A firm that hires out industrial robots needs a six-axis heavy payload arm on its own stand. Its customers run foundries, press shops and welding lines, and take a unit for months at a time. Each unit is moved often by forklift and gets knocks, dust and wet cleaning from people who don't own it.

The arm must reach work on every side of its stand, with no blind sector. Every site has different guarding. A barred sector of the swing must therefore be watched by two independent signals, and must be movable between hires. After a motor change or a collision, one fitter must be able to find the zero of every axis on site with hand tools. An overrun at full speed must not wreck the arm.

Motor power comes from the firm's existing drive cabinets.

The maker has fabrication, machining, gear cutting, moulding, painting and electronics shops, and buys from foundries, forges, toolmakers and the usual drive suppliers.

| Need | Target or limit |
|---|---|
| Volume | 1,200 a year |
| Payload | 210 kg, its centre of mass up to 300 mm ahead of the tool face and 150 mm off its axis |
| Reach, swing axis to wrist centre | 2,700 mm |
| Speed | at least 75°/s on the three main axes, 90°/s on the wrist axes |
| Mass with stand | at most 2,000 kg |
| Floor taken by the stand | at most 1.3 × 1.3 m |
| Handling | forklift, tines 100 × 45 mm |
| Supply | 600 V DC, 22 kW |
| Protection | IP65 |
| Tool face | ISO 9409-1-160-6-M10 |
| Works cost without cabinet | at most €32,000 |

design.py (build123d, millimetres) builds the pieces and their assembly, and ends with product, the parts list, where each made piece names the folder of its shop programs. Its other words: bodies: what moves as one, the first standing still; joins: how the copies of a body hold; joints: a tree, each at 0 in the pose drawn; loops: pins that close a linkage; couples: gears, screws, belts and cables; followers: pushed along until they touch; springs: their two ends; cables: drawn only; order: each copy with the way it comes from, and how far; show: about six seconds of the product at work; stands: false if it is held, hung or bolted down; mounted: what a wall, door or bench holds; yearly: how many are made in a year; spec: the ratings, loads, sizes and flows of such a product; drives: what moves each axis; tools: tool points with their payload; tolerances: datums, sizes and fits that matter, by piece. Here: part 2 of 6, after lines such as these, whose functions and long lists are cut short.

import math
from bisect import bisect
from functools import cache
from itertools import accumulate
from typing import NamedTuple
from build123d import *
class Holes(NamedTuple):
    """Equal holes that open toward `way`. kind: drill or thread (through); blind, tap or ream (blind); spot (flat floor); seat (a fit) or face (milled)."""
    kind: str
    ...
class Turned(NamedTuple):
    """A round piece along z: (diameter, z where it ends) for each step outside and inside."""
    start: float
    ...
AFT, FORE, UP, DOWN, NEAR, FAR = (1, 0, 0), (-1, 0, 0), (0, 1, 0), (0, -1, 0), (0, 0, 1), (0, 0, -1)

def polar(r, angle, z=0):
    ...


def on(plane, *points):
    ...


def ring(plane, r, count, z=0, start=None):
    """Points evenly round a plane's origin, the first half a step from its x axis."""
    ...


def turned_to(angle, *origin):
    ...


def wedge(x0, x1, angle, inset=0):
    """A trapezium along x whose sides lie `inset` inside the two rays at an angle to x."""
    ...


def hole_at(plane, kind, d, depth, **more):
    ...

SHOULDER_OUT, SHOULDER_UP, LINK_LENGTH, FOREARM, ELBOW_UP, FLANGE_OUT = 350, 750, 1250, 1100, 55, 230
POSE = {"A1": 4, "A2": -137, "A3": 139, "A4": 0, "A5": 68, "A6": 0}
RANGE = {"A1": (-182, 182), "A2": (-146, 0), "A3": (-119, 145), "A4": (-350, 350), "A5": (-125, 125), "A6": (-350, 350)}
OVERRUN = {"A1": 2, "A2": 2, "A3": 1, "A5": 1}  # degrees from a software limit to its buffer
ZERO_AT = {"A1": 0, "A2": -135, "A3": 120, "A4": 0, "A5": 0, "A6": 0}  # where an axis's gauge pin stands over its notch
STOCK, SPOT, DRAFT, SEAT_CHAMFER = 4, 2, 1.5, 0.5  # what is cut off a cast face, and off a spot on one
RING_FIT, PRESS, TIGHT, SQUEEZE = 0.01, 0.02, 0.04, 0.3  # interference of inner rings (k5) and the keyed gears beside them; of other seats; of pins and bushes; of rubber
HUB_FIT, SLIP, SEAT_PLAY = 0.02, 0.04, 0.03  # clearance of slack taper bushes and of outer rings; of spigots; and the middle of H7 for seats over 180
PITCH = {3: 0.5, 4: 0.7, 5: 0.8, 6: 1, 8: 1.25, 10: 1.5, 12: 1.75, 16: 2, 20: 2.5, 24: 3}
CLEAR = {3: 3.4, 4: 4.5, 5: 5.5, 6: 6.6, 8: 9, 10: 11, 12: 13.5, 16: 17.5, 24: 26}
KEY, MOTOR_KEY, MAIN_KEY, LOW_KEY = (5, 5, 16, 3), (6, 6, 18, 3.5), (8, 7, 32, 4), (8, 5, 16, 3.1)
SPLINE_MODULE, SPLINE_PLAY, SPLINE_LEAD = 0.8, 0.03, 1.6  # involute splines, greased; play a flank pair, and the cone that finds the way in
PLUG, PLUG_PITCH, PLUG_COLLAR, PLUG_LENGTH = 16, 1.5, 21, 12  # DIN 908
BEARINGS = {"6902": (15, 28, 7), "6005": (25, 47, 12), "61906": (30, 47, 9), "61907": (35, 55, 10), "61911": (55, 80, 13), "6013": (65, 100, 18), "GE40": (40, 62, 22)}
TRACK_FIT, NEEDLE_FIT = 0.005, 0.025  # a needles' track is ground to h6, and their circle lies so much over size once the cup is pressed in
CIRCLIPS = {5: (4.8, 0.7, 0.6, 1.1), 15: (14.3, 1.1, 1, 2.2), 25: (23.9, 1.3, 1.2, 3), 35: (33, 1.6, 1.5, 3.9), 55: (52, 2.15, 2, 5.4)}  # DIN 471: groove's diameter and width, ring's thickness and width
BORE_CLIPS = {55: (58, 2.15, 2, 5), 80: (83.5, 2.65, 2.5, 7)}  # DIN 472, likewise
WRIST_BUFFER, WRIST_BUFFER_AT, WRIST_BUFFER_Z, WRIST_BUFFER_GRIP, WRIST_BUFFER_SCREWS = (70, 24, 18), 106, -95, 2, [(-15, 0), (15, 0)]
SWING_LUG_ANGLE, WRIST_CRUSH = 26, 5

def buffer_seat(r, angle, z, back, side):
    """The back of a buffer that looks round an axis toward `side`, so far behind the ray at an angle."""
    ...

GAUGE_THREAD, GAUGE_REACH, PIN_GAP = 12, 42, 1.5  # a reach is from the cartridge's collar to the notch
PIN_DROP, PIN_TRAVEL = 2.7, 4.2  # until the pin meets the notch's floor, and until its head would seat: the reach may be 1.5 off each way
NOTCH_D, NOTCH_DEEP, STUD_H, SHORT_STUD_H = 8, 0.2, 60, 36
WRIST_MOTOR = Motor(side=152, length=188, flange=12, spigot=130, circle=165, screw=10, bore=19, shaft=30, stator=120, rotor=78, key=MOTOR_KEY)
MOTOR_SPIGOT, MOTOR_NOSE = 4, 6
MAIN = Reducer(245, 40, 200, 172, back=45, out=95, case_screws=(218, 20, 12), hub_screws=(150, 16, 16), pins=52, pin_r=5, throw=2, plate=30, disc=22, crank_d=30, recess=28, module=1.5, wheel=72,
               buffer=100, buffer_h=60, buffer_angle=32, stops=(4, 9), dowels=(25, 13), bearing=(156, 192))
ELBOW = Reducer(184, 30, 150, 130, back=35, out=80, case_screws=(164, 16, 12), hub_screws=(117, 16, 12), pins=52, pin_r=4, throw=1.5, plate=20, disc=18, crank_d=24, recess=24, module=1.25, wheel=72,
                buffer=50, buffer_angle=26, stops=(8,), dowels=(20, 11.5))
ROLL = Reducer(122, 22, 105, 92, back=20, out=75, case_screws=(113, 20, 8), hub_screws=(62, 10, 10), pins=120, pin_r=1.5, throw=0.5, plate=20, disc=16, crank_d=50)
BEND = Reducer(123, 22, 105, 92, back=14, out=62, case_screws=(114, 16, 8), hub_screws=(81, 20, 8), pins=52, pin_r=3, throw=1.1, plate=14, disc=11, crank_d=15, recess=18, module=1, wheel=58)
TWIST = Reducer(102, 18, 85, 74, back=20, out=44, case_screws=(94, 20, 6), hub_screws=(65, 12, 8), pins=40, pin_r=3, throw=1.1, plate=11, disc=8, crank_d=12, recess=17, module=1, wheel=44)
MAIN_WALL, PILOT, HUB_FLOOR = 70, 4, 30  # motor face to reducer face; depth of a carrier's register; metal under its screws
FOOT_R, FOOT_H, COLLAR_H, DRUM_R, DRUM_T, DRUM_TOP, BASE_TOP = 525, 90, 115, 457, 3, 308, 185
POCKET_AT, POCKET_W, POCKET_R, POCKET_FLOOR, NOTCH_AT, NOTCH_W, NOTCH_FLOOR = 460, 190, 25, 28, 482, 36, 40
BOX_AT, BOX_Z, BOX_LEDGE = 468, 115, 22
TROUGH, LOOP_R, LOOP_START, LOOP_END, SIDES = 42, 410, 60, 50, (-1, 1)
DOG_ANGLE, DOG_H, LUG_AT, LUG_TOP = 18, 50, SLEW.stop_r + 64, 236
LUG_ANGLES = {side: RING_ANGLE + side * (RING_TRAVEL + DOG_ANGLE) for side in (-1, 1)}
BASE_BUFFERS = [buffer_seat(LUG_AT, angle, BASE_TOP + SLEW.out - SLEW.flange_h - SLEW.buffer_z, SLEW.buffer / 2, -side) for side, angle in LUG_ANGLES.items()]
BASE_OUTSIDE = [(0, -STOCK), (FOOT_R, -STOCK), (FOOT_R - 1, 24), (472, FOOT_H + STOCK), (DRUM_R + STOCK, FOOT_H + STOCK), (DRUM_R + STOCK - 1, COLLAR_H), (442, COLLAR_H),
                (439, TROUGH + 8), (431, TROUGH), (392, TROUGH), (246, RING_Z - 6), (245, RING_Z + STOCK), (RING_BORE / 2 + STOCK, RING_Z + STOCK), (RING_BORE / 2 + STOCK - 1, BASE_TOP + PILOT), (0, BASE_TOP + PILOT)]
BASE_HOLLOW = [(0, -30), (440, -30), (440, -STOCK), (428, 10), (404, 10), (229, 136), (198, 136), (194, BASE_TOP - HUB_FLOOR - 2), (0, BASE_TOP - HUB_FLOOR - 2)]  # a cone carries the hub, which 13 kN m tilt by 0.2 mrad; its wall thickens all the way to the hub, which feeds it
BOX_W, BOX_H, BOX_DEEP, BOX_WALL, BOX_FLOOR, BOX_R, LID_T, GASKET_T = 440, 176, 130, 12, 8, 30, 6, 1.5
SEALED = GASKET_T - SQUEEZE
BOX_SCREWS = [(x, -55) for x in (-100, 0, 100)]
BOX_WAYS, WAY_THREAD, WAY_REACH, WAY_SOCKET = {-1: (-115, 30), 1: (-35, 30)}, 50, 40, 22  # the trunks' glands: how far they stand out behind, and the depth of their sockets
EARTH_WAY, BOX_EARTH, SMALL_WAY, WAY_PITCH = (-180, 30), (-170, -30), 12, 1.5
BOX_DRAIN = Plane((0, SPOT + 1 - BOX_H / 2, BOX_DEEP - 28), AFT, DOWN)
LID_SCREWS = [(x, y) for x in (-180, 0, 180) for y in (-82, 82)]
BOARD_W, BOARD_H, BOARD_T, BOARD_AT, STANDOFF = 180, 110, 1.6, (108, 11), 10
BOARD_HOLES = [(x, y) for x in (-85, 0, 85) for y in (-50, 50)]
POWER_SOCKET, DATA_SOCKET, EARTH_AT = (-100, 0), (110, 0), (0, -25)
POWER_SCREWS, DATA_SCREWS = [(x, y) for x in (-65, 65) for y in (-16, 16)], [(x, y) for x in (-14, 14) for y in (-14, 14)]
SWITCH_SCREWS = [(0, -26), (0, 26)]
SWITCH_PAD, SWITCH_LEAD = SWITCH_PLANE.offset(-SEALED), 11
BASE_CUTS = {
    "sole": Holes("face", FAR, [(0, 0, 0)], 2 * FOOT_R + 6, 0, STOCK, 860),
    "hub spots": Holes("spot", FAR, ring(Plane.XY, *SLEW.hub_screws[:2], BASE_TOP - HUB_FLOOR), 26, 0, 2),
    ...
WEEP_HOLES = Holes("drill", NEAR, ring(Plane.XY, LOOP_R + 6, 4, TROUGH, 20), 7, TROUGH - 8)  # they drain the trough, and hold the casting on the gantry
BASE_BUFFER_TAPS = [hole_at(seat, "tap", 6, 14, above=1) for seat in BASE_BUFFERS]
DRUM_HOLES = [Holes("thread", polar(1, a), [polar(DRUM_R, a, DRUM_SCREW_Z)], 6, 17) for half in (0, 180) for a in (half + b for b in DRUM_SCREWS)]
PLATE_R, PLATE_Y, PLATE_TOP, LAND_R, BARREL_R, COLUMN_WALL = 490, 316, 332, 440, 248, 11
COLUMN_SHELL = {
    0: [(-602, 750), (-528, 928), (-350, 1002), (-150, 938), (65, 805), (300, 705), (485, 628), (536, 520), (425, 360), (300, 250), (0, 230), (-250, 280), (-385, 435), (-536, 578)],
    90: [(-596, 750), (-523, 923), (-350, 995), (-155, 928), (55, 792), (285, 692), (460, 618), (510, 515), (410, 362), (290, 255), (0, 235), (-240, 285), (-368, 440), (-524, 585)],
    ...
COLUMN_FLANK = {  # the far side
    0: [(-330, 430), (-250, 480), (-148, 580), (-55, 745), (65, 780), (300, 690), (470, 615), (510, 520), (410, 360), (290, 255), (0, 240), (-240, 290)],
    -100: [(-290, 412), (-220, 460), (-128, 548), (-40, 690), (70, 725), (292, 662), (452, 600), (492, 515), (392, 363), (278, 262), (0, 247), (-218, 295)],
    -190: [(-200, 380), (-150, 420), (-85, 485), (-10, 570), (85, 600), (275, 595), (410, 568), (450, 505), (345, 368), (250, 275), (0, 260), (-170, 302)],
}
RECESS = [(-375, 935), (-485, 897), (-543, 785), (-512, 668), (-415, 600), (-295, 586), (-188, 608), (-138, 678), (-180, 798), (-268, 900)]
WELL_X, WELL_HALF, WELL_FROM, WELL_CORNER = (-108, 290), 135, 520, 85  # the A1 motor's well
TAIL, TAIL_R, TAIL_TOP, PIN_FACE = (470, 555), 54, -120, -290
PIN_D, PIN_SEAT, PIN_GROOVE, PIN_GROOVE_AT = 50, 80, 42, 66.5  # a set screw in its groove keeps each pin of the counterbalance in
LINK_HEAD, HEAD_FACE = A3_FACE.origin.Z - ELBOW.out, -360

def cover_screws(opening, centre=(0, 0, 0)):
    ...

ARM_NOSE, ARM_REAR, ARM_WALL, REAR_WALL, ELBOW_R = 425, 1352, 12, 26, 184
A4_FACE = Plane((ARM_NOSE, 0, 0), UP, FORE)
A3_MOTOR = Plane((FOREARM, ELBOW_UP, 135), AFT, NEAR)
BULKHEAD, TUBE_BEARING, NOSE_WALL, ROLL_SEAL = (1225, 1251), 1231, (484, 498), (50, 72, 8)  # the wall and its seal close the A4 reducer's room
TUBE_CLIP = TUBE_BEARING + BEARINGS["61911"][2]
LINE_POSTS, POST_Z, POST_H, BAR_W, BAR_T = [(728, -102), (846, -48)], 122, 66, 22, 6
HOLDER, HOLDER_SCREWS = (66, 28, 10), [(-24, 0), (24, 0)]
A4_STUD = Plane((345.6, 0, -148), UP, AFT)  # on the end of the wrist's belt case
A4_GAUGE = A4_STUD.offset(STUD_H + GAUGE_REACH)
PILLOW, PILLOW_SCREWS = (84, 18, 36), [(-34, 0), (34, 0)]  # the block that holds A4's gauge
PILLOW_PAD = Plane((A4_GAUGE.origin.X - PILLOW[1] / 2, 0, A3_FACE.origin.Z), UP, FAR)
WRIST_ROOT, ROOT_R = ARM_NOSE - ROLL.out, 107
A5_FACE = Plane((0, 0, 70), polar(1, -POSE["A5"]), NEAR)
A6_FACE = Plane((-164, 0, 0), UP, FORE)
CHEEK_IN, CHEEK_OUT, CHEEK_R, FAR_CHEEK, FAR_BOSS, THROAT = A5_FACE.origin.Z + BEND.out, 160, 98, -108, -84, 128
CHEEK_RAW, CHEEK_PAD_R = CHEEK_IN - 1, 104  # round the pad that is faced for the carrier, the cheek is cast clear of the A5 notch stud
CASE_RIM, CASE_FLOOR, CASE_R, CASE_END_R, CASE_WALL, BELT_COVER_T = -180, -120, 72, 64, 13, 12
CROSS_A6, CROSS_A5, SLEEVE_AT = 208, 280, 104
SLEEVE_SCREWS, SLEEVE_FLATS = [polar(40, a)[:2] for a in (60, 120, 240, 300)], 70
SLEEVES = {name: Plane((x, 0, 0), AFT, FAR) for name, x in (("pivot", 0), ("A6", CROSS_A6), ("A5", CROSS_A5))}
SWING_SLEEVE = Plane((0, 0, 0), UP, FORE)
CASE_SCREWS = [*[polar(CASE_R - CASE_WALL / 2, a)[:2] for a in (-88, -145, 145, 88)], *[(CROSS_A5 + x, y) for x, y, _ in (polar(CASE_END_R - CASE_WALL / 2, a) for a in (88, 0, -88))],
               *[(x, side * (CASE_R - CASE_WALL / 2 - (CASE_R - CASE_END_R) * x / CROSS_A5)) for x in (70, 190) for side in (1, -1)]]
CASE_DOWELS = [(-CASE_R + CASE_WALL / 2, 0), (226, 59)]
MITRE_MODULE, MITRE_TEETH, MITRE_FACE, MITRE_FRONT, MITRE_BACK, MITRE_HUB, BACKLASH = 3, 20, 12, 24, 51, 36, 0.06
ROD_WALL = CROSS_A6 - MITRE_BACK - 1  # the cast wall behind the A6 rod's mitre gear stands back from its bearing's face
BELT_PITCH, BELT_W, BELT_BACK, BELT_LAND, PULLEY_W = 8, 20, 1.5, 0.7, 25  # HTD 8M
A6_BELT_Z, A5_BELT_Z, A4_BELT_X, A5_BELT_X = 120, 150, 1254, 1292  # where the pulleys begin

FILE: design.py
# Each wrist belt has a roller on its back, whose eccentric hub takes up 5 of the belt's length; one hexagon key turns the hub, and another tightens its own screw.
# Both are set, and the belts plucked, through a port in the cover, once that carries the A5 pivot shaft's bearing.
IDLER_D, IDLER_W, IDLER_HUB, IDLER_H, IDLER_THROW, IDLER_SUNK, IDLER_Z = 52, 24, 30, 30, 5, 9, A6_BELT_Z - 1
IDLERS = {CROSS_A6: (104, 25, IDLER_Z), CROSS_A5: (146, 25, IDLER_Z)}  # where the screws stand, by their belts' spans
IDLER_POST = Turned(0, [(18, A5_BELT_Z - A6_BELT_Z)], edge=0.3)  # under the outer belt's hub
IDLER_POST_HOLE = Holes("drill", NEAR, [(0, 0, A5_BELT_Z - A6_BELT_Z)], 8.5, A5_BELT_Z - A6_BELT_Z)
IDLER_PAD_R, IDLER_RELIEF_R, IDLER_RELIEF = 21, 32.5, 1.5  # round the inner hub's pad, the case's floor is cast so much deeper to clear the roller
IDLER_PORT, IDLER_PORT_R = (128, 0), 46
TAPER_BUSHES, TAPER_LENGTH, TAPER = {"1008": 35.2, "1108": 38.4}, 22.3, 4  # split bushes that two grub screws draw into a pulley: the large end's diameter; degrees a side
BUSHES = {"Motor taper bush": ("1108", 22), "A6 taper bush": ("1008", 25), "A5 cross taper bush": ("1008", 22), "A5 pivot taper bush": ("1008", 15)}  # the smallest grips with 38 N m, against 16 at A5's peak
BUSHED = {"Motor": "Motor taper bush", "A6 cross": "A6 taper bush", "A6 pivot": "A6 taper bush", "A5 cross": "A5 cross taper bush", "A5 pivot": "A5 pivot taper bush"}  # the bush that each pulley is sold with
SHRINK = 0.03  # the pulleys of the two drive tubes are bored so much under size, to P7, and go on at 180 C
WRIST_GAUGE = Plane((117, 0, CHEEK_OUT), UP, NEAR)
A5_STUD = Plane(polar(WRIST_GAUGE.origin.X, POSE["A5"] - ZERO_AT["A5"], BEND.flange_h))  # on the A5 reducer's flange
FORK_STOP_ANGLE = 180 - RANGE["A5"][1] - OVERRUN["A5"] - SWING_LUG_ANGLE
WRIST_BUFFERS = [buffer_seat(WRIST_BUFFER_AT, side * FORK_STOP_ANGLE, WRIST_BUFFER_Z, WRIST_BUFFER[2], side) for side in (-1, 1)]
WRIST_TAPS = [*(hole_at(seat, "tap", 5, 12)._replace(at=on(seat, *WRIST_BUFFER_SCREWS)) for seat in WRIST_BUFFERS), hole_at(A4_STUD, "thread", 6, 16)]
GEAR_ROOM_PLUGS = [Holes("thread", side, [(260, 96 * side[1], 0)], PLUG, 19, 1.5, pitch=PLUG_PITCH) for side in (UP, DOWN)]  # to fill and to drain
WRIST_CUTS = {
    "rim": Holes("face", FAR, [(120, 0, CASE_RIM)], 470, 0, STOCK),
    "sleeve seats": Holes("face", FAR, [p for s in SLEEVES.values() for p in on(s, (0, 0, SLEEVE_AT))], 96, 0, -CASE_FLOOR - SLEEVE_AT, 56),
    "pivot bore": Holes("seat", FAR, on(SLEEVES["pivot"], (0, 0, SLEEVE_AT)), 65, 24, 0, 56),
    "sleeve bores": Holes("seat", FAR, [p for s in ("A6", "A5") for p in on(SLEEVES[s], (0, 0, SLEEVE_AT))], 65, 74, 0, 56),
    "sleeves": Holes("tap", FAR, [p for s in SLEEVES.values() for p in on(s.offset(SLEEVE_AT), *SLEEVE_SCREWS)], 5, 12),
    "cover": Holes("tap", FAR, [(*p, CASE_RIM) for p in CASE_SCREWS], 5, 10),
    "dowels": Holes("ream", FAR, [(*p, CASE_RIM) for p in CASE_DOWELS], 5, 8),
    "idler seat": Holes("spot", FAR, on(SLEEVES["pivot"], *IDLERS.values()), IDLER_HUB + 2 * IDLER_THROW + 4, 0, 1),
    "idler": Holes("tap", FAR, on(SLEEVES["pivot"], *IDLERS.values()), 8, 21),
    "cheek": Holes("face", NEAR, [(0, 0, CHEEK_OUT)], 2 * CHEEK_R + 4, 0, STOCK, 130),
    "cheek bore": Holes("seat", NEAR, [(0, 0, CHEEK_OUT)], 2 * BEND.recess_r, CHEEK_OUT - CHEEK_IN + STOCK + 1, 0, 2 * BEND.recess_r - 2 * STOCK),
    "carrier": Holes("drill", NEAR, ring(Plane.XY, *BEND.hub_screws[:2], CHEEK_OUT), CLEAR[8], CHEEK_OUT - CHEEK_IN),
    "gauge pad": Holes("face", NEAR, on(WRIST_GAUGE, (0, 0)), 74, 0, STOCK),
    "holder": Holes("tap", NEAR, on(WRIST_GAUGE, *HOLDER_SCREWS), 5, 12),
    "pin way": hole_at(WRIST_GAUGE, "drill", 11, WRIST_GAUGE.origin.Z - CHEEK_RAW + 1),
    "root": Holes("face", AFT, [(WRIST_ROOT + 3, 0, 0)], 2 * ROOT_R + 4, 0, STOCK, 70),
    "register": Holes("seat", AFT, [(WRIST_ROOT + 3, 0, 0)], 2 * ROLL.hub_r, 3, 0, 70),
    "A4 hub": Holes("tap", AFT, ring(A4_FACE, *ROLL.hub_screws[:2], ROLL.out), 10, 18),
    "rod bearing": Holes("seat", AFT, [(ROD_WALL, 0, 0)], BEARINGS["6902"][1] + HUB_FIT, 6),
    "rod relief": Holes("spot", AFT, [(CROSS_A6 - MITRE_BACK - 7, 0, 0)], 23, 1),
}
CHEEK_SEAT_D = 216  # faced from behind, through the cheek's bore
SWING_FAR, FLANGE_R, BRACKET, BRACKET_SCREWS = -80, 100, (94, 28, 36), [(-52, 0), (-66, 0)]
TRUNNION_SEAL = (65, 100, 10)  # outside the bearing; it runs on the pivot's sleeve
A6_GAUGE = Plane((-204, 0, -FLANGE_R - GAUGE_REACH), FORE, FAR)  # it reads a notch in the tool flange's rim
SWING_PAD = A6_GAUGE.offset(-BRACKET[2])
SWING_LUG = on(turned_to(180), *wedge(63, 130, SWING_LUG_ANGLE, 0.5))  # it meets the A5 buffers
SWING_POCKET = Plane((-105, 0, -66), UP, FAR), (44, 12)  # a slot in the lug keeps the wall even, and leaves a strut on each side
SWING_HUB = [(0, 70 + STOCK), (123, 70 + STOCK), (125, 0), (120, -22), (104, -48), (82, -68), (62, SWING_FAR - STOCK), (0, SWING_FAR - STOCK)]
SWING_NOSE = [(0, 40), (66, 40), (72, 66), (95, 122), (102, 142), (102, 164 + STOCK), (0, 164 + STOCK + 8)]
SWING_ROOM = [(0, 110), (101, 110), (101, 55), (96, 55), (96, 44), (110, 34), (111, 0), (106, -18), (92, -40), (78, -48), (44, -48), (44, SWING_FAR - STOCK - 2), (0, SWING_FAR - STOCK - 2)]
SWING_CUTS = {
    "A5 face": Holes("face", NEAR, on(A5_FACE, (0, 0)), 2 * BEND.flange_r + 6, 0, 33, 200),
    "A5 seat": Holes("seat", NEAR, on(A5_FACE, (0, 0)), 2 * BEND.body_r, BEND.back + 1, 0, 202),
    "A5 case": Holes("tap", NEAR, ring(A5_FACE, *BEND.case_screws[:2]), 8, 15),
    "far face": Holes("face", FAR, [(0, 0, SWING_FAR)], 140, 0, SWING_FAR - SWING_PAD.origin.Z + 2, 86),
    "lug": Holes("face", FAR, [(-117, 0, SWING_PAD.origin.Z)], 134, 0, 2),
    "bracket": Holes("tap", FAR, on(SWING_PAD, *BRACKET_SCREWS), 5, 12),
    "bearing": Holes("seat", FAR, [(0, 0, SWING_FAR)], BEARINGS["6013"][1] - TIGHT, TRUNNION_SEAL[2] + BEARINGS["6013"][2], 0, 88),
    "A6 face": Holes("face", FORE, on(A6_FACE, (0, 0)), 210, 0, STOCK + 3, 160),
    "A6 seat": Holes("seat", FORE, on(A6_FACE, (0, 0)), 2 * TWIST.body_r, TWIST.back + 1, 0, 2 * TWIST.body_r - 2 * STOCK),
    "sleeve seat": Holes("face", FORE, on(SWING_SLEEVE, (0, 0, SLEEVE_AT)), 96, 0, 39, 56),
    "sleeve bore": Holes("seat", FORE, on(SWING_SLEEVE, (0, 0, SLEEVE_AT)), 65, 46, 0, 56),
    "sleeve": Holes("tap", FORE, on(SWING_SLEEVE.offset(SLEEVE_AT), *SLEEVE_SCREWS), 5, 12),
    "A6 case": Holes("tap", FORE, ring(A6_FACE, *TWIST.case_screws[:2]), 6, 14),
}


# ---------------------------------------------------------------- shafts and other turned pieces
def clipped(d, z, beyond=3, fit=-HUB_FIT):
    """The steps of a seat that ends at z in a circlip's groove, with some shaft beyond."""
    groove, width, *_ = CIRCLIPS[d]
    return [(d + fit, z), (groove, z + width), (d + fit, z + beyond)]


A3_PINION_END = A3_MOTOR.origin.Z - LINK_HEAD - 5
MAIN_PINION = Turned(-38, [(28 + PRESS, MOTOR_NOSE), (34, 14), (30, 122), (22, 138), (30, MAIN_WALL + MAIN.out - 5)], keys=[(-17, MAIN_KEY)], teeth=(MAIN.module, 138, 160))
ELBOW_PINION = Turned(-38, [(28 + PRESS, MOTOR_NOSE), (35, 195), (30, 299), (19, 317), (25, A3_PINION_END)], keys=[(-17, MAIN_KEY)], teeth=(ELBOW.module, 317, A3_PINION_END))
A5_PINION = Turned(72, [(24, 102), (15 + RING_FIT, 115), (20, 127), (15 + RING_FIT, 137)], [(15, 97)], teeth=(BEND.module, 115, 127), edge=0.3)
UPPER_BEARING, SLEEVE_SEAL = 98, (25, 47, 7)
SPINDLE, GEAR_KEY = [(25 + RING_FIT, MITRE_BACK + BEARINGS["6005"][2]), (30, UPPER_BEARING)], 37  # what the shafts in the sleeves share
A6_PINION = Turned(MITRE_FRONT, [*SPINDLE, (25 + RING_FIT, 111), (20, 178), (15, 192), (20, 203)], keys=[(GEAR_KEY, LOW_KEY)], teeth=(TWIST.module, 192, 203))
A6_CROSS_SHAFT = Turned(MITRE_FRONT, [*SPINDLE, *clipped(25, A6_BELT_Z - CIRCLIPS[25][1], fit=RING_FIT)[:2], (25 - HUB_FIT, A6_BELT_Z + PULLEY_W)], [(21, MITRE_FRONT + 3.5), (16, A6_BELT_Z + PULLEY_W)],
                        [(GEAR_KEY, LOW_KEY), (A6_BELT_Z + 12, LOW_KEY)], edge=0.2)
A5_CROSS_SHAFT = Turned(MITRE_FRONT, [*SPINDLE, (25 + RING_FIT, A5_BELT_Z), (22 - HUB_FIT, A5_BELT_Z + PULLEY_W)], keys=[(GEAR_KEY, LOW_KEY), (A5_BELT_Z + 12, MOTOR_KEY)])
A5_PIVOT_SHAFT = Turned(CASE_RIM - 7, [(15 + RING_FIT, CASE_RIM), *clipped(15, -A5_BELT_Z, A5_BELT_Z + A5_PINION.start), (15 + PRESS, 97)], keys=[(-A5_BELT_Z - 12, KEY), (84, KEY)])
# The wrist's three inputs lie one in another. Each ends in a spline, and carries the next in a needle bearing with a seal behind it.
A4_SPLINE, A5_SPLINE, A6_SPLINE, NEEDLE_SUNK = (57, 506, 538), (34, 546, 574), (16, 584, 604), 18
HOB_ROOM = 8
A5_INPUT_TUBE = Turned(CROSS_A5 + MITRE_FRONT, [(25 + RING_FIT, CROSS_A5 + MITRE_BACK), (34, WRIST_ROOT), (30 + RING_FIT, WRIST_ROOT + 10), (30 - SLIP, A4_SPLINE[2] - NEEDLE_SUNK - 6),
                                                (30 - TRACK_FIT, A5_SPLINE[1] - HOB_ROOM), (25, A5_SPLINE[1]), (28.8, A5_SPLINE[2])],
                       [(16, A5_SPLINE[2] - NEEDLE_SUNK), (21, A5_SPLINE[2])], [(CROSS_A5 + GEAR_KEY, LOW_KEY)], spline=A5_SPLINE)
A5_INPUT_RELIEF = Holes("blind", NEAR, [(0, 0, A5_SPLINE[2])], 19, A5_SPLINE[2] - WRIST_ROOT)
A6_INPUT_ROD = Turned(CROSS_A6 - MITRE_BACK - 7, [(15 + RING_FIT, CROSS_A6 - MITRE_FRONT), (15 - TRACK_FIT, A6_SPLINE[1] - HOB_ROOM), (10.6, A6_SPLINE[1]), (14.4, A6_SPLINE[2])], keys=[(CROSS_A6 - GEAR_KEY, KEY)], spline=A6_SPLINE)


def socket(spline, bore):
    """A drive shaft's start, its spline, and its bore as far as the groove that takes the broach's chips."""
    teeth, start, end = spline[0], spline[1] + 2, spline[2] + 2
    return start, (teeth, start, end), [(bore, end), (math.ceil(SPLINE_MODULE * (teeth + 3)), end + 5)]


def drive_shaft(spline, bore, outside, key, through=True):
    start, teeth, inside = socket(spline, bore)
    return Turned(start, outside, [*inside, (bore, outside[-1][1] if through else inside[-1][1] + 2)], [key], edge=0.3, spline=teeth)


# The three drive shafts stand 3 apart all round; drawn stock bows 1.2 at most over this length.
A4_DRIVE_TUBE = drive_shaft(A4_SPLINE, 44, [(58, TUBE_BEARING), *clipped(55, A4_BELT_X + PULLEY_W, 7, RING_FIT)], (A4_BELT_X + 12, LOW_KEY))
A5_DRIVE_TUBE = drive_shaft(A5_SPLINE, 26, [(38, A5_BELT_X), *clipped(35, A5_BELT_X + PULLEY_W, 27, RING_FIT)], (A5_BELT_X + 12, LOW_KEY))
A6_DRIVE_ROD = drive_shaft(A6_SPLINE, 11.5, [(20, ARM_REAR - MOTOR_NOSE), (19 + PRESS, ARM_REAR + 26)], (ARM_REAR + 10, MOTOR_KEY), through=False)  # it would whirl at 6500 rpm
TUBE_SPACER = Turned(TUBE_CLIP, [(62, A4_BELT_X)], [(55.2, A4_BELT_X)], edge=0.3)
A4_STUB = Turned(-26, [(19 + PRESS, MOTOR_NOSE), (28, ARM_REAR - A4_BELT_X - PULLEY_W), (22 - HUB_FIT, ARM_REAR - A4_BELT_X)], keys=[(-10, MOTOR_KEY), (ARM_REAR - A4_BELT_X - 13, MOTOR_KEY)])
A5_STUB = Turned(-26, [(19 + PRESS, MOTOR_NOSE), (28, ARM_REAR - A5_BELT_X - PULLEY_W), (22 - HUB_FIT, ARM_REAR - A5_BELT_X)], keys=[(-10, MOTOR_KEY), (ARM_REAR - A5_BELT_X - 13, MOTOR_KEY)])
DRIVE_SLOT = 24  # the open slot in the A5 pinion's socket, which takes the key of the shaft inside
SLEEVE_END = A6_BELT_Z - 2
SLEEVE = Turned(MITRE_BACK, [(65, SLEEVE_AT), (94, SLEEVE_AT + 10), (54, SLEEVE_END)], [(47 + HUB_FIT, SPINDLE[0][1]), (42, UPPER_BEARING - 0.2), (47 + HUB_FIT, SLEEVE_END)])
SLEEVE_HOLES = Holes("drill", NEAR, [(*p, SLEEVE_AT + 10) for p in SLEEVE_SCREWS], CLEAR[5], 10)
PLATE_BEARING, PLATE_FACE = -18, -MOTOR_SPIGOT - 0.3
BEARING_PLATE = Turned(2 - REAR_WALL, [(WRIST_MOTOR.spigot - SLIP, PLATE_FACE)],  # the A6 motor's spigot shuts it in with end play, so that the motor seats on its flange
                       [(55, PLATE_BEARING - BORE_CLIPS[55][1]), (BORE_CLIPS[55][0], PLATE_BEARING), (55, PLATE_BEARING + BEARINGS["61907"][2]), (50, PLATE_FACE)], edge=0.3)
ROUND_COVER = Turned(CHEEK_IN - PILOT, [(2 * BEND.recess_r - SLIP, CHEEK_OUT), (192, CHEEK_OUT + 7), (138, CHEEK_OUT + 14), (72, CHEEK_OUT + 17)], [(28 - PRESS, 137), (23, 139)], edge=1)
ROUND_COVER_CUTS = {
    "screws": Holes("drill", NEAR, ring(Plane.XY, *BEND.hub_screws[:2], CHEEK_OUT + 7), CLEAR[8], 7),
    "plug spot": Holes("spot", NEAR, [polar(53, 55, CHEEK_OUT + 14)], 24, 4),
    "plug": Holes("thread", NEAR, [polar(53, 55, CHEEK_OUT + 10)], PLUG, 20, pitch=PLUG_PITCH),
    "oil way": Holes("spot", FAR, [polar(53, 55, CHEEK_IN - PILOT)], 24, 22),
}
# The tool flange follows ISO 9409-1-160-6-M10.
FLANGE_T, FLANGE_EDGE = FLANGE_OUT + A6_FACE.origin.X - TWIST.out, 0.8
FLANGE_PROFILE = [(0, 0), (TWIST.hub_r, 0), (TWIST.hub_r, -PILOT), (87, -PILOT), (87, -14), (FLANGE_R, -14), (FLANGE_R, FLANGE_T), (50, FLANGE_T), (50, FLANGE_T - 8), (0, FLANGE_T - 8)]
FLANGE_FILLER = Holes("thread", NEAR, [(0, 0, FLANGE_T - 8)], 8, FLANGE_T - 8, pitch=1)  # for the A6 reducer's grease; its plug lies flush with the recess's floor
FLANGE_NOTCH = hole_at(Plane(A6_FACE.offset(TWIST.out).location.inverse() * A6_GAUGE.offset(-GAUGE_REACH).location), "blind", NOTCH_D, NOTCH_DEEP)
FLANGE_CUTS = {
    "heads": Holes("spot", NEAR, ring(Plane.XY, *TWIST.hub_screws[:2], FLANGE_T), 14, 9),
    "screws": Holes("drill", NEAR, ring(Plane.XY, *TWIST.hub_screws[:2], FLANGE_T - 9), CLEAR[8], FLANGE_T - 9),
    "tool": Holes("tap", NEAR, ring(Plane.XY, 80, 6, FLANGE_T), 10, 14),
    "pin": Holes("ream", NEAR, [(80, 0, FLANGE_T)], 10, 12),
}
SPRING_ROOM, CARTRIDGE_TOP, GAUGE_PIN_D = (8, 21), 24, 5 - SLIP
CARTRIDGE = Turned(-10, [(GAUGE_THREAD, -3), (9.4, 0), (24, 10), (16, CARTRIDGE_TOP)])
CARTRIDGE_BORES = [Holes(kind, NEAR, [(0, 0, CARTRIDGE_TOP)], d, CARTRIDGE_TOP - z) for kind, d, z in (("drill", 5, CARTRIDGE.start), ("spot", 8.5, SPRING_ROOM[0]), ("spot", 10, SPRING_ROOM[1] - PIN_TRAVEL))]
CARTRIDGE_FLATS = (13, 16, CARTRIDGE_TOP)  # for a spanner: across, from, to
STUD_FLATS = 10, 8  # across, length
LINE_POST = Turned(-12, [(8, -2), (6, 0), (16, POST_H)], edge=0.8)
POST_TAP = Holes("tap", NEAR, [(0, 0, POST_H)], 6, 13)
HOLDER_CUTS = {
    "screws": Holes("drill", NEAR, [(*p, HOLDER[2]) for p in HOLDER_SCREWS], CLEAR[5], HOLDER[2]),
    "cartridge": Holes("thread", NEAR, [(0, 0, HOLDER[2])], GAUGE_THREAD, HOLDER[2]),
}
PILLOW_CUTS = {"screws": Holes("drill", NEAR, [(*p, PILLOW[2]) for p in PILLOW_SCREWS], CLEAR[5], PILLOW[2])}
PILLOW_THREAD = hole_at(Plane(PILLOW_PAD.location.inverse() * A4_GAUGE.location), "thread", GAUGE_THREAD, PILLOW[1])
BRACKET_CUTS = {
    "screws": Holes("drill", NEAR, [(*p, BRACKET[2]) for p in BRACKET_SCREWS], CLEAR[5], BRACKET[2]),
    "cartridge": Holes("thread", NEAR, [(0, 0, BRACKET[2])], GAUGE_THREAD, BRACKET[2]),
}
COVER_SEAT = 8  # the pivot shaft's far bearing is tight on the shaft and floats in the belt cover
BELT_COVER_CUTS = {
    "bearing": Holes("seat", NEAR, [(0, 0, 0)], BEARINGS["6902"][1] + HUB_FIT, COVER_SEAT),
    "relief": Holes("spot", NEAR, [(0, 0, -COVER_SEAT)], 23, 1),
    "screws": Holes("drill", NEAR, [(*p, 0) for p in CASE_SCREWS], CLEAR[5], BELT_COVER_T),
    "dowels": Holes("ream", NEAR, [(*p, 0) for p in CASE_DOWELS], 5 + SLIP, 6),
    "port": Holes("face", NEAR, [(*IDLER_PORT, 0)], 2 * IDLER_PORT_R, BELT_COVER_T + 0.5),
    "hatch": Holes("thread", FAR, cover_screws(IDLER_PORT_R, (*IDLER_PORT, -BELT_COVER_T)), 6, BELT_COVER_T),
}
BOX_CUTS = {
    "screw spots": Holes("spot", NEAR, [(*p, BOX_FLOOR) for p in BOX_SCREWS], 18, SPOT),
    "earth spot": Holes("spot", NEAR, [(*BOX_EARTH, BOX_FLOOR)], 40, SPOT),
    "screws": Holes("drill", FAR, [(*p, 0) for p in BOX_SCREWS], CLEAR[8], BOX_FLOOR),
    "ways": Holes("face", FAR, [(*p, 0) for p in BOX_WAYS.values()], WAY_THREAD + 0.5, BOX_FLOOR + 0.5),
    "earth way": Holes("thread", FAR, [(*EARTH_WAY, 0)], SMALL_WAY, BOX_FLOOR, pitch=WAY_PITCH),
    "drain spot": hole_at(BOX_DRAIN, "spot", 24, 0, above=SPOT + 1),
    "drain": hole_at(BOX_DRAIN, "thread", SMALL_WAY, BOX_WALL, pitch=WAY_PITCH),
    "board": Holes("thread", FAR, on(Plane((*BOARD_AT, 0)), *BOARD_HOLES), 3, BOX_FLOOR),
    "lid": Holes("tap", NEAR, [(*p, BOX_DEEP) for p in LID_SCREWS], 5, 10),
    "earth": Holes("thread", FAR, [(*BOX_EARTH, 0)], 6, BOX_FLOOR),
    "switch pad": Holes("face", UP, on(SWITCH_PAD, (0, 0)), 78, 0, STOCK + SEALED),
    "switch": Holes("thread", UP, on(SWITCH_PAD, *SWITCH_SCREWS), 5, BOX_WALL + 1),
    "switch lead": Holes("drill", UP, on(SWITCH_PAD, (0, 0)), SWITCH_LEAD, BOX_WALL + 1),
}
LID_TAPS = Holes("thread", NEAR, [*on(Plane((*POWER_SOCKET, LID_T)), *POWER_SCREWS), *on(Plane((*DATA_SOCKET, LID_T)), *DATA_SCREWS)], 5, LID_T)
LID_EARTH = Holes("thread", NEAR, [(*EARTH_AT, LID_T)], 6, LID_T)

# ---------------------------------------------------------------- counterbalance: x from the tail's pin to the rear
BALANCE_Z, BORE, TUBE_D, PISTON_ROD, HEAD_HALF, TIE_AT, TIE_LENGTH, PIPE_Y = -340, 60, 72, 30, 45, 32, 450, 80
# The pins stand 618 apart with the link upright and 926 with the forward buffer crushed; the piston meets its heads at 612 and 939.
REAR_HEAD, FRONT_HEAD, TUBE_SEAT = (-52, 130), (-460, -395), 12
EYE_R, EYE_NECK, EYE_T, EYE_TO_PISTON = 45, 85, 36, 532
MANIFOLD_TOP, MANIFOLD_GRIP = 192, 95
MANIFOLD = [(40, 45), (160, 45), (160, 140), (112, MANIFOLD_TOP), (40, MANIFOLD_TOP)]
MANIFOLD_HALF, VESSEL_Y, VESSEL_Z, VESSEL_D, VESSEL_LENGTH, GALLERY_X, GAUGE_AT = 125, 138, 72, 130, 385, 75, (128, PIPE_Y)
MANIFOLD_SCREWS = [(x, z) for x in (54, 98) for z in (-30, 30)]
VESSEL_SEAL, GAUGE_SEAL = (24.7, 32, 2), (16.7, 24, 1.5)  # bonded seals
TIE_RODS = [(y, z) for y in (-TIE_AT, TIE_AT) for z in (-TIE_AT, TIE_AT)]
GLAND_T, GLAND_SPIGOT, GLAND_HOLE, ROD_SEAL, SEAL_ROOM = 15, 5, 30.3, (PISTON_ROD, 40, 7), 8  # the oil presses 11 kN on the rod's seal
GLAND_H = GLAND_T + GLAND_SPIGOT
GLAND_CUTS = {  # its spigot sits in the bush's own bore, so its hole, 0.16 clear of the rod, stands 0.08 off it at most
    "spigot": Holes("seat", NEAR, [(0, 0, GLAND_H)], 140, GLAND_SPIGOT, 0, SLIP - ROD_SEAL[1]),
    "rod": Holes("seat", NEAR, [(0, 0, GLAND_H)], GLAND_HOLE, GLAND_H - ROD_SEAL[2] + 1),
    "ties": Holes("drill", NEAR, [(*p, GLAND_T) for p in TIE_RODS], CLEAR[10], GLAND_T),
    "wiper": Holes("seat", FAR, [(0, 0, 0)], *ROD_SEAL[1:]),
}
CRADLE_X, CRADLE_T, CRADLE_HALF, CRADLE_TOP, YOKE = -200, 15, 105, 116, (166, 213)  # one screw draws a yoke down on both vessels
CRADLE = [(HEAD_HALF, 12), (HEAD_HALF, 42), (CRADLE_HALF, 68), (CRADLE_HALF, CRADLE_TOP)]
CRADLE_HOLES = [Holes("drill", NEAR, [(x, TIE_AT, CRADLE_T) for x in (-TIE_AT, TIE_AT)], 10.2, CRADLE_T + 4), Holes("tap", UP, [(0, CRADLE_TOP, CRADLE_T / 2)], 8, 16)]
YOKE_HOLE = Holes("drill", UP, [(0, YOKE[1], CRADLE_T / 2)], CLEAR[8], YOKE[1] - YOKE[0] + 4)
TUBE_ENDS = FRONT_HEAD[1] - TUBE_SEAT, REAR_HEAD[0] + TUBE_SEAT
CYLINDER_TUBE = Turned(TUBE_ENDS[0], [(TUBE_D - SLIP, TUBE_ENDS[0] + 3), (TUBE_D - 4.8, TUBE_ENDS[0] + 6.5), (TUBE_D - SLIP, FRONT_HEAD[1] + 2), (75, REAR_HEAD[0] - 2), (TUBE_D - SLIP, TUBE_ENDS[1])], [(BORE, TUBE_ENDS[1])])
PIPE_END = MANIFOLD[0][0] + TUBE_SEAT
OIL_PIPE = Turned(TUBE_ENDS[0] + 0.2, [(14, TUBE_ENDS[0] + 4), (11.6, TUBE_ENDS[0] + 7), (14, PIPE_END - 7), (11.6, PIPE_END - 4), (14, PIPE_END - 0.2)], [(7, PIPE_END - 0.2)], edge=0.2)
# Piston and eye are drawn against the rod's shoulders with 200 N m, which gives 50 kN against a pull of 42 at most; a set screw locks each.
ROD_THREAD, ROD_PITCH, ROD_RELIEF, RELIEF_R, ROD_FLATS = 22, 1.5, 19.6, 1, (27, EYE_NECK + 8, EYE_NECK + 24)  # the flats stay 33 outside the wiper
PISTON = Turned(EYE_TO_PISTON, [(BORE - 0.1, EYE_TO_PISTON + 10), (BORE - 10, EYE_TO_PISTON + 10 + SEAL_ROOM), (BORE - 0.1, EYE_TO_PISTON + 40)], [(PISTON_ROD + SLIP, EYE_TO_PISTON + 9), (ROD_THREAD, EYE_TO_PISTON + 40)], edge=0.3)
PISTON_PINS = Holes("blind", NEAR, ring(Plane.XY, 20, 2, PISTON.outside[-1][1]), 8, 10)  # for a pin spanner
PISTON_LOCK = Holes("thread", AFT, [(BORE / 2, 0, EYE_TO_PISTON + 31)], 6, (BORE - ROD_THREAD) / 2 + 1)
# The rod is ground 0.06 under size and gains 0.04 of chrome; its bush, which runs in the oil, closes 0.03 when pressed in: 0.07 of play is left.
BARE_ROD = PISTON_ROD - 0.06
ROD = Turned(EYE_NECK - 30, [(ROD_THREAD, EYE_NECK - 5), (ROD_RELIEF, EYE_NECK), (BARE_ROD, EYE_TO_PISTON + 3), (26.8, EYE_TO_PISTON + 5.6), (BARE_ROD, EYE_TO_PISTON + 9),
                             (ROD_RELIEF, EYE_TO_PISTON + 14), (ROD_THREAD, EYE_TO_PISTON + 39)], edge=1.5)
SEAL_AT = FRONT_HEAD[0] + GLAND_SPIGOT
BUSH_END = SEAL_AT + SEAL_ROOM + 20
ROD_BUSH = Turned(SEAL_AT + SEAL_ROOM, [(40 + TIGHT, BUSH_END)], [(PISTON_ROD + 0.08, BUSH_END)])
PIN_COLLAR = PIN_FACE - BALANCE_Z - 14

PIN_FIT = 0.06  # its 76 MPa outdo the 62 that the pull puts on the seat's mouth, where the pin has no step and bends with 130 MPa
PIVOT_PIN = Turned(-PIN_SEAT, [(PIN_D + PIN_FIT, -PIN_GROOVE_AT - 5.5), (PIN_GROOVE, 5.5 - PIN_GROOVE_AT), (PIN_D + PIN_FIT, PIN_COLLAR), (40, PIN_COLLAR + 27.8)], edge=1)
RETAINER = Turned(0, [(46, 12)], [(CLEAR[8], 12)])
GUIDE_T = PIN_FACE - BALANCE_Z - HEAD_HALF - 0.4  # a washer between the column's tail and the rear head lets the cylinder roll half a degree on its spherical bearings
GUIDE_WASHER = Turned(0, [(88, GUIDE_T)], [(PIN_D + 0.5, GUIDE_T)])
PIN_TAP = Holes("tap", NEAR, [(0, 0, PIVOT_PIN.outside[-1][1])], 8, 16)
REAR_HEAD_CUTS = {
    "bearing": Holes("seat", FAR, [(0, 0, -HEAD_HALF)], BEARINGS["GE40"][1] - TIGHT, HEAD_HALF + 11),
    "pin": Holes("face", NEAR, [(0, 0, HEAD_HALF)], 56, HEAD_HALF - 10),
    "tube": Holes("seat", FORE, [(REAR_HEAD[0], 0, 0)], TUBE_D, TUBE_SEAT),
    "ties": Holes("tap", FORE, [(REAR_HEAD[0], y, z) for y, z in TIE_RODS], 10, 18),
    "manifold": Holes("tap", UP, [(x, HEAD_HALF, z) for x, z in MANIFOLD_SCREWS], 10, 18),
    "breather": Holes("tap", DOWN, [(TUBE_ENDS[1] + 8, -HEAD_HALF, 0)], 10, 9, pitch=1),  # the air side breathes downward, through a sintered filter
    "air riser": Holes("blind", DOWN, [(TUBE_ENDS[1] + 8, -HEAD_HALF, 0)], 5, HEAD_HALF - 25),
    "air way": Holes("blind", FORE, [(TUBE_ENDS[1], 3 - BORE / 2, 0)], 5, 8),
}
FRONT_HEAD_TOP, PORT_X = 105, FRONT_HEAD[1] - 22
FRONT_HEAD_CUTS = {
    "tube": Holes("seat", AFT, [(FRONT_HEAD[1], 0, 0)], TUBE_D, TUBE_SEAT, lead=2.5),
    "chamber": Holes("face", AFT, [(TUBE_ENDS[0], 0, 0)], 46, 16),
    "pipe": Holes("seat", AFT, [(FRONT_HEAD[1], PIPE_Y, 0)], 14.1, TUBE_SEAT, lead=1.5),
    "pipe way": Holes("drill", AFT, [(TUBE_ENDS[0], PIPE_Y, 0)], 7, 10),
    "bush": Holes("seat", FORE, [(FRONT_HEAD[0], 0, 0)], 40, BUSH_END - FRONT_HEAD[0]),
    "rod": Holes("drill", FORE, [(BUSH_END, 0, 0)], 31, 5),
    "ties": Holes("drill", FORE, [(FRONT_HEAD[0], y, z) for y, z in TIE_RODS], CLEAR[10], FRONT_HEAD[1] - FRONT_HEAD[0]),
    "plug": Holes("tap", UP, [(PORT_X, FRONT_HEAD_TOP, 0)], PLUG, 14, pitch=PLUG_PITCH),
    "port": Holes("drill", UP, [(PORT_X, FRONT_HEAD_TOP, 0)], 8, FRONT_HEAD_TOP - 21),
}
MANIFOLD_CUTS = {
    "gallery near": Holes("drill", NEAR, [(GALLERY_X, VESSEL_Y, MANIFOLD_HALF)], 12, MANIFOLD_HALF + 1),
    "gallery far": Holes("drill", FAR, [(GALLERY_X, VESSEL_Y, -MANIFOLD_HALF)], 12, MANIFOLD_HALF),
    "riser": Holes("blind", UP, [(GALLERY_X, MANIFOLD_TOP, 0)], 14, MANIFOLD_TOP - PIPE_Y + 6),
    "pipe": Holes("seat", FORE, [(40, PIPE_Y, 0)], 14.1, TUBE_SEAT, lead=1.5),
    "pipe way": Holes("blind", FORE, [(40, PIPE_Y, 0)], 9, GAUGE_AT[0] - 32),
    "gauge way": Holes("blind", NEAR, [(*GAUGE_AT, MANIFOLD_HALF)], 12, MANIFOLD_HALF + 6),
    "vessel ways": Holes("blind", FORE, [(40, VESSEL_Y, z) for z in (-VESSEL_Z, VESSEL_Z)], 9, 43),
    "vessels": Holes("tap", FORE, [(40, VESSEL_Y, z) for z in (-VESSEL_Z, VESSEL_Z)], 24, 19, pitch=1.5),
    "near ports": Holes("tap", NEAR, [(GALLERY_X, VESSEL_Y, MANIFOLD_HALF), (*GAUGE_AT, MANIFOLD_HALF)], PLUG, 14, pitch=PLUG_PITCH),
    "far port": Holes("tap", FAR, [(GALLERY_X, VESSEL_Y, -MANIFOLD_HALF)], PLUG, 14, pitch=PLUG_PITCH),
    "top port": Holes("tap", UP, [(GALLERY_X, MANIFOLD_TOP, 0)], PLUG, 14, pitch=PLUG_PITCH),
    "heads": Holes("spot", UP, [(x, MANIFOLD_TOP, z) for x, z in MANIFOLD_SCREWS], 18, MANIFOLD_TOP - HEAD_HALF - MANIFOLD_GRIP),
    "screws": Holes("drill", DOWN, [(x, HEAD_HALF, z) for x, z in MANIFOLD_SCREWS], CLEAR[10], MANIFOLD_GRIP),
}
EYE_CUTS = {
    "bearing": Holes("seat", FAR, [(0, 0, -EYE_T / 2)], BEARINGS["GE40"][1] - TIGHT, EYE_T / 2 + 11),
    "pin": Holes("face", NEAR, [(0, 0, EYE_T / 2)], 56, EYE_T / 2 - 10),
    "rod": Holes("tap", AFT, [(EYE_NECK, 0, 0)], ROD_THREAD, 34, pitch=ROD_PITCH),
    "lock": Holes("thread", FAR, [(EYE_NECK - 22, 0, -EYE_T / 2)], 6, (EYE_T - ROD_THREAD) / 2 + 1),
}


# ================================================================ features that several pieces share
def half_section(points, plane=Plane.XY):
    """A profile of (radius, height) points beside a plane's z axis."""
    return Face(Wire.make_polygon(on(plane, *[(r, 0, z) for r, z in points])))


def spin(points, plane=Plane.XY, mode=Mode.ADD):
    revolve(half_section(points, plane), Axis(plane.origin, plane.z_dir), mode=mode)


def rod(r, z0, z1, plane=Plane.XY, mode=Mode.ADD, bore=0):
    spin([(bore, z0), (r, z0), (r, z1), (bore, z1)], plane, mode)


def boss(r, z0, z1, plane=Plane.XY, mode=Mode.ADD):
    """A round boss that has the radius r at z1 and widens toward z0 by the draft."""
    spin([(0, z0), (r + abs(z1 - z0) * math.tan(math.radians(DRAFT)), z0), (r, z1), (0, z1)], plane, mode)


def lug(points, z, near, far, r=10):
    """A cast lug with round corners, drafted both ways from the parting at z."""
    with BuildSketch(Plane.XY.offset(z)) as outline:
        Polygon(*points, align=None)
        fillet(outline.vertices(), r)
    rim = outline.sketch.face().outer_wire()
    for reach in filter(None, (near, -far)):
        loft([Face(rim), Pos(0, 0, reach) * Face(rim.offset_2d(-abs(reach) * math.tan(math.radians(2 * DRAFT))))], ruled=True)


def corners(length, width):
    return [(i * length / 2, k * width / 2) for i, k in ((-1, -1), (1, -1), (1, 1), (-1, 1))]


def post(points, top, root, r=4):
    """A cast post that has this outline at its top, and widens toward its root by the draft."""
    with BuildSketch(Plane.XY.offset(top)) as outline:
        Polygon(*[p[:2] for p in points], align=None)
        fillet(outline.vertices(), r)
    rim = outline.sketch.face().outer_wire()
    loft([Face(rim), Pos(0, 0, root - top) * Face(rim.offset_2d(abs(root - top) * math.tan(math.radians(DRAFT))))], ruled=True)


def block(x, y, z, mode=Mode.ADD, r=0, plane=Plane.XY):
    """A block between pairs of x, y and z, its upright edges rounded by r."""
    with BuildSketch(plane.offset(z[0])) as outline:
        with Locations((sum(x) / 2, sum(y) / 2)):
            RectangleRounded(x[1] - x[0], y[1] - y[0], r) if r else Rectangle(x[1] - x[0], y[1] - y[0])
    extrude(outline.sketch, z[1] - z[0], mode=mode)


def tap_drill(holes):
    return round(holes.d - (holes.pitch or PITCH[holes.d]), 1)


def drilled_depth(holes):
    """How far the drill's full diameter goes in a blind hole."""
    return holes.depth + {"tap": 2.5 * (holes.pitch or PITCH.get(holes.d, 0)), "ream": 1.5}.get(holes.kind, 0)


def hole_profile(holes):
    r, top = holes.d / 2, holes.above
    if holes.kind in ("tap", "ream", "blind"):
        core = {"tap": lambda: tap_drill(holes) / 2, "ream": lambda: r - 0.1, "blind": lambda: r}[holes.kind]()
        end = drilled_depth(holes)
        return list(dict.fromkeys([(0, top), (r, top), (r, -holes.depth), (core, -holes.depth), (core, -end), (0, -end - core * math.tan(math.radians(20)))]))
    island = max(-holes.cored / 2, 0)
    flare, lead = (holes.lead * math.tan(math.radians(30)), holes.lead) if holes.lead else (SEAT_CHAMFER, SEAT_CHAMFER)
    mouth = [(r + flare, top), (r, top - lead)] if holes.kind == "seat" and not island else [(r, top)]
    return [(island, top), *mouth, (r, -holes.depth), (island, -holes.depth)]


def machine(*cuts):
    for holes in cuts:
        tool = Solid.revolve(half_section(hole_profile(holes)), 360, Axis.Z)
        add([Plane(at, z_dir=holes.way) * tool for at in holes.at], mode=Mode.SUBTRACT)


def pierce(points, d, z0, z1):
    machine(Holes("drill", NEAR, [(*p[:2], z1) for p in points], d, z1 - z0))


def eased(rows, count):
    """Rows of numbers at even steps of the first, on curves through the given rows that never overshoot them."""
    steps = [abs(b[0] - a[0]) for a, b in zip(rows, rows[1:])]
    rates = [[(v - u) / h for u, v in zip(a, b)] for a, b, h in zip(rows, rows[1:], steps)]
    slopes = [rates[0], *([2 * p * q / (p + q) if p * q > 0 else 0 for p, q in zip(a, b)] for a, b in zip(rates, rates[1:])), rates[-1]]
    out = []
    for i in range(count):
        s, k = i * sum(steps) / (count - 1), 0
        while k < len(steps) - 1 and s > steps[k]:
            s, k = s - steps[k], k + 1
        t, h = s / steps[k], steps[k]
        out.append([(1 + 2 * t) * (1 - t) ** 2 * a + t * (1 - t) ** 2 * h * p + t * t * (3 - 2 * t) * b + t * t * (t - 1) * h * q for a, b, p, q in zip(rows[k], rows[k + 1], slopes[k], slopes[k + 1])])
    return out


def oval(x, y0, y1, z0, z1, fullness, mid):
    """A section across x, widest at z = mid, from where both halves lean in by the draft. Fullness 2 is an ellipse, 6 nearly square."""
    y, half, edges = (y0 + y1) / 2, (y1 - y0) / 2, []
    for high in (z1 - mid, z0 - mid):
        lean = math.tan(math.radians(2 * DRAFT)) * abs(high)
        turns = [k * math.pi / 400 for k in range(401)]
        rise = [abs(math.sin(t)) ** (2 / fullness) if 0 < k < 400 else 0 for k, t in enumerate(turns)]
        fine = [Vector(x, y + (half - lean * r) * math.copysign(abs(math.cos(t)) ** (2 / fullness), math.cos(t)), mid + high * r) for t, r in zip(turns, rise)]
        run = [0, *accumulate((b - a).length for a, b in zip(fine, fine[1:]))]
        spots = [(bisect(run, s := run[-1] * k / 16) - 1, s) for k in range(1, 16)]
        points = [fine[0], *(fine[i] + (fine[i + 1] - fine[i]) * ((s - run[i]) / (run[i + 1] - run[i])) for i, s in spots), fine[-1]]
        ways = [Vector(0, -lean, way * high).normalized() * (run[-1] / 16) for way in (1, -1)]
        edges.append(Edge.make_spline(points, ways, parameters=list(range(17)), scale=False))
    return Wire(edges)


def limb(rows, mid=0, wall=0):
    """Sections to loft a limb through, or the room inside its wall."""
    return [Face(oval(x, y0 + wall, y1 - wall, z0 + wall, z1 - wall, n, mid)) for x, y0, y1, z0, z1, n in eased(rows, 14)]


def contours(levels, wall=0):
    """Sections to loft a shell through, from its outlines at several z, or the room inside its wall."""
    given = [[z, *(v for p in points for v in p)] for z, points in levels.items()]
    run = [0, *accumulate(math.hypot(b[0] - a[0], math.dist(a[1:], b[1:]) / math.sqrt(len(levels[0]))) for a, b in zip(given, given[1:]))]
    rows = [row[1:] for row in eased([[s, *row] for s, row in zip(run, given)], 16)]
    grid = [[Vector(x, y, row[0]) for x, y in zip(row[1::2], row[2::2])] for row in rows]
    sections = []
    for k, points in enumerate(grid):
        below, above, moved = grid[max(k - 1, 0)], grid[min(k + 1, len(grid) - 1)], []
        for i, p in enumerate(points):
            inward = (points[(i + 1) % len(points)] - points[i - 1]).cross(Vector(NEAR)).normalized()
            slope = (above[i] - below[i]).dot(inward) / (above[i] - below[i]).Z
            sink = wall * p.Z / abs(rows[-1][0])
            moved.append(p + inward * (wall * math.hypot(1, slope) - slope * sink) - Vector(0, 0, sink))
        sections.append(Face(Wire([Edge.make_spline(moved[10:] + moved[:10], periodic=True, parameters=CONTOUR_STEPS[len(points)])])))
    return sections


CONTOUR_STEPS = {len(p): [0, *accumulate(math.dist(p[(k + 10) % len(p)], p[(k + 11) % len(p)]) ** 0.5 for k in range(len(p)))] for p in (COLUMN_SHELL[0], COLUMN_FLANK[0])}


def belt_outline(r0, r1, span, z=0):
    """Two circles, `span` apart along x, and their tangents."""
    a = math.degrees(math.acos((r0 - r1) / span))
    p, q = [Vector(polar(r0, s * a, z)) for s in (1, -1)], [Vector(polar(r1, s * a, z)) + Vector(span, 0) for s in (1, -1)]
    return Face(Wire([Edge.make_three_point_arc(p[0], (-r0, 0, z), p[1]), Edge.make_line(p[1], q[1]), Edge.make_three_point_arc(q[1], (span + r1, 0, z), q[0]), Edge.make_line(q[0], p[0])]))


# ================================================================ castings: the outside with its machining stock, the cored rooms, the finished piece
ALONG = Plane((0, 0, 0), UP, AFT)  # z runs along the arm
UPRIGHT = Plane((0, 0, 0), AFT, UP)  # z runs up A1


@cache
def base_outside():
    with BuildPart() as base:
        spin(BASE_OUTSIDE)
        for seat, (side, angle) in zip(BASE_BUFFERS, LUG_ANGLES.items()):  # the buffers' lugs, each with a rib behind it
            post(on(seat, (-28, 0, -0.5), (28, 0, -0.5), (28, 0, -50), (-28, 0, -50))[::side], LUG_TOP, TROUGH)
            post([polar(LUG_AT + r, angle + side * a) for r, a in ((-4, 13), (14, 13), (14, 42), (-4, 42))][::side], LUG_TOP - 40, TROUGH)
        for angle in (90, 180, 270):  # notches for a pry bar
            with BuildSketch(Plane.XY.offset(NOTCH_FLOOR).rotated((0, 0, angle))):
                with Locations((NOTCH_AT + 40, 0)):
                    RectangleRounded(80, NOTCH_W, 8)
            extrude(amount=FOOT_H, taper=-3, mode=Mode.SUBTRACT)
        with BuildSketch(Plane.XZ):  # the flat behind the junction box
            Polygon((BOX_AT + STOCK + 1, BOX_LEDGE), (FOOT_R + 5, BOX_LEDGE), (FOOT_R + 5, COLLAR_H), (BOX_AT + STOCK - 2, COLLAR_H), align=None)
        extrude(amount=FOOT_R, both=True, mode=Mode.SUBTRACT)
    return base.part


@cache
def base_rooms():
    with BuildPart() as rooms:
        spin(BASE_HOLLOW)
    return rooms.part


def make_base():
    with BuildPart() as base:
        add(base_outside())
        add(base_rooms(), mode=Mode.SUBTRACT)
        with BuildSketch(Plane.XY.offset(POCKET_FLOOR)):
            with PolarLocations(POCKET_AT + 60, 4, 45):
                RectangleRounded(120, POCKET_W, POCKET_R)
        extrude(amount=FOOT_H, mode=Mode.SUBTRACT)
        block((BOX_AT, FOOT_R), (-FOOT_R, FOOT_R), (BOX_LEDGE, COLLAR_H), Mode.SUBTRACT)
        machine(*BASE_CUTS.values(), *DRUM_HOLES, *BASE_BUFFER_TAPS, WEEP_HOLES)
    return base.part


def recess_outline(z, size=1):
    middle = Vector(-SHOULDER_OUT, SHOULDER_UP, z)
    return Face(Wire([Edge.make_spline([middle + (Vector(*p, z) - middle) * size for p in RECESS], periodic=True)]))


def well_outline(y):
    return Plane((0, y, 0), DOWN, NEAR) * Face(oval(0, *WELL_X, -WELL_HALF, WELL_HALF, 5, 0))


def well_wall():
    """The metal round the well's front, rounded with it so that the wall stays even."""
    with BuildPart() as wall:
        block((WELL_X[0] - COLUMN_WALL, 30), (WELL_FROM + 60, 1000), (-WELL_HALF - COLUMN_WALL, WELL_HALF + COLUMN_WALL))
        fillet(wall.edges().filter_by(Axis.Y).group_by(Axis.X)[0], WELL_CORNER)
    return wall.part
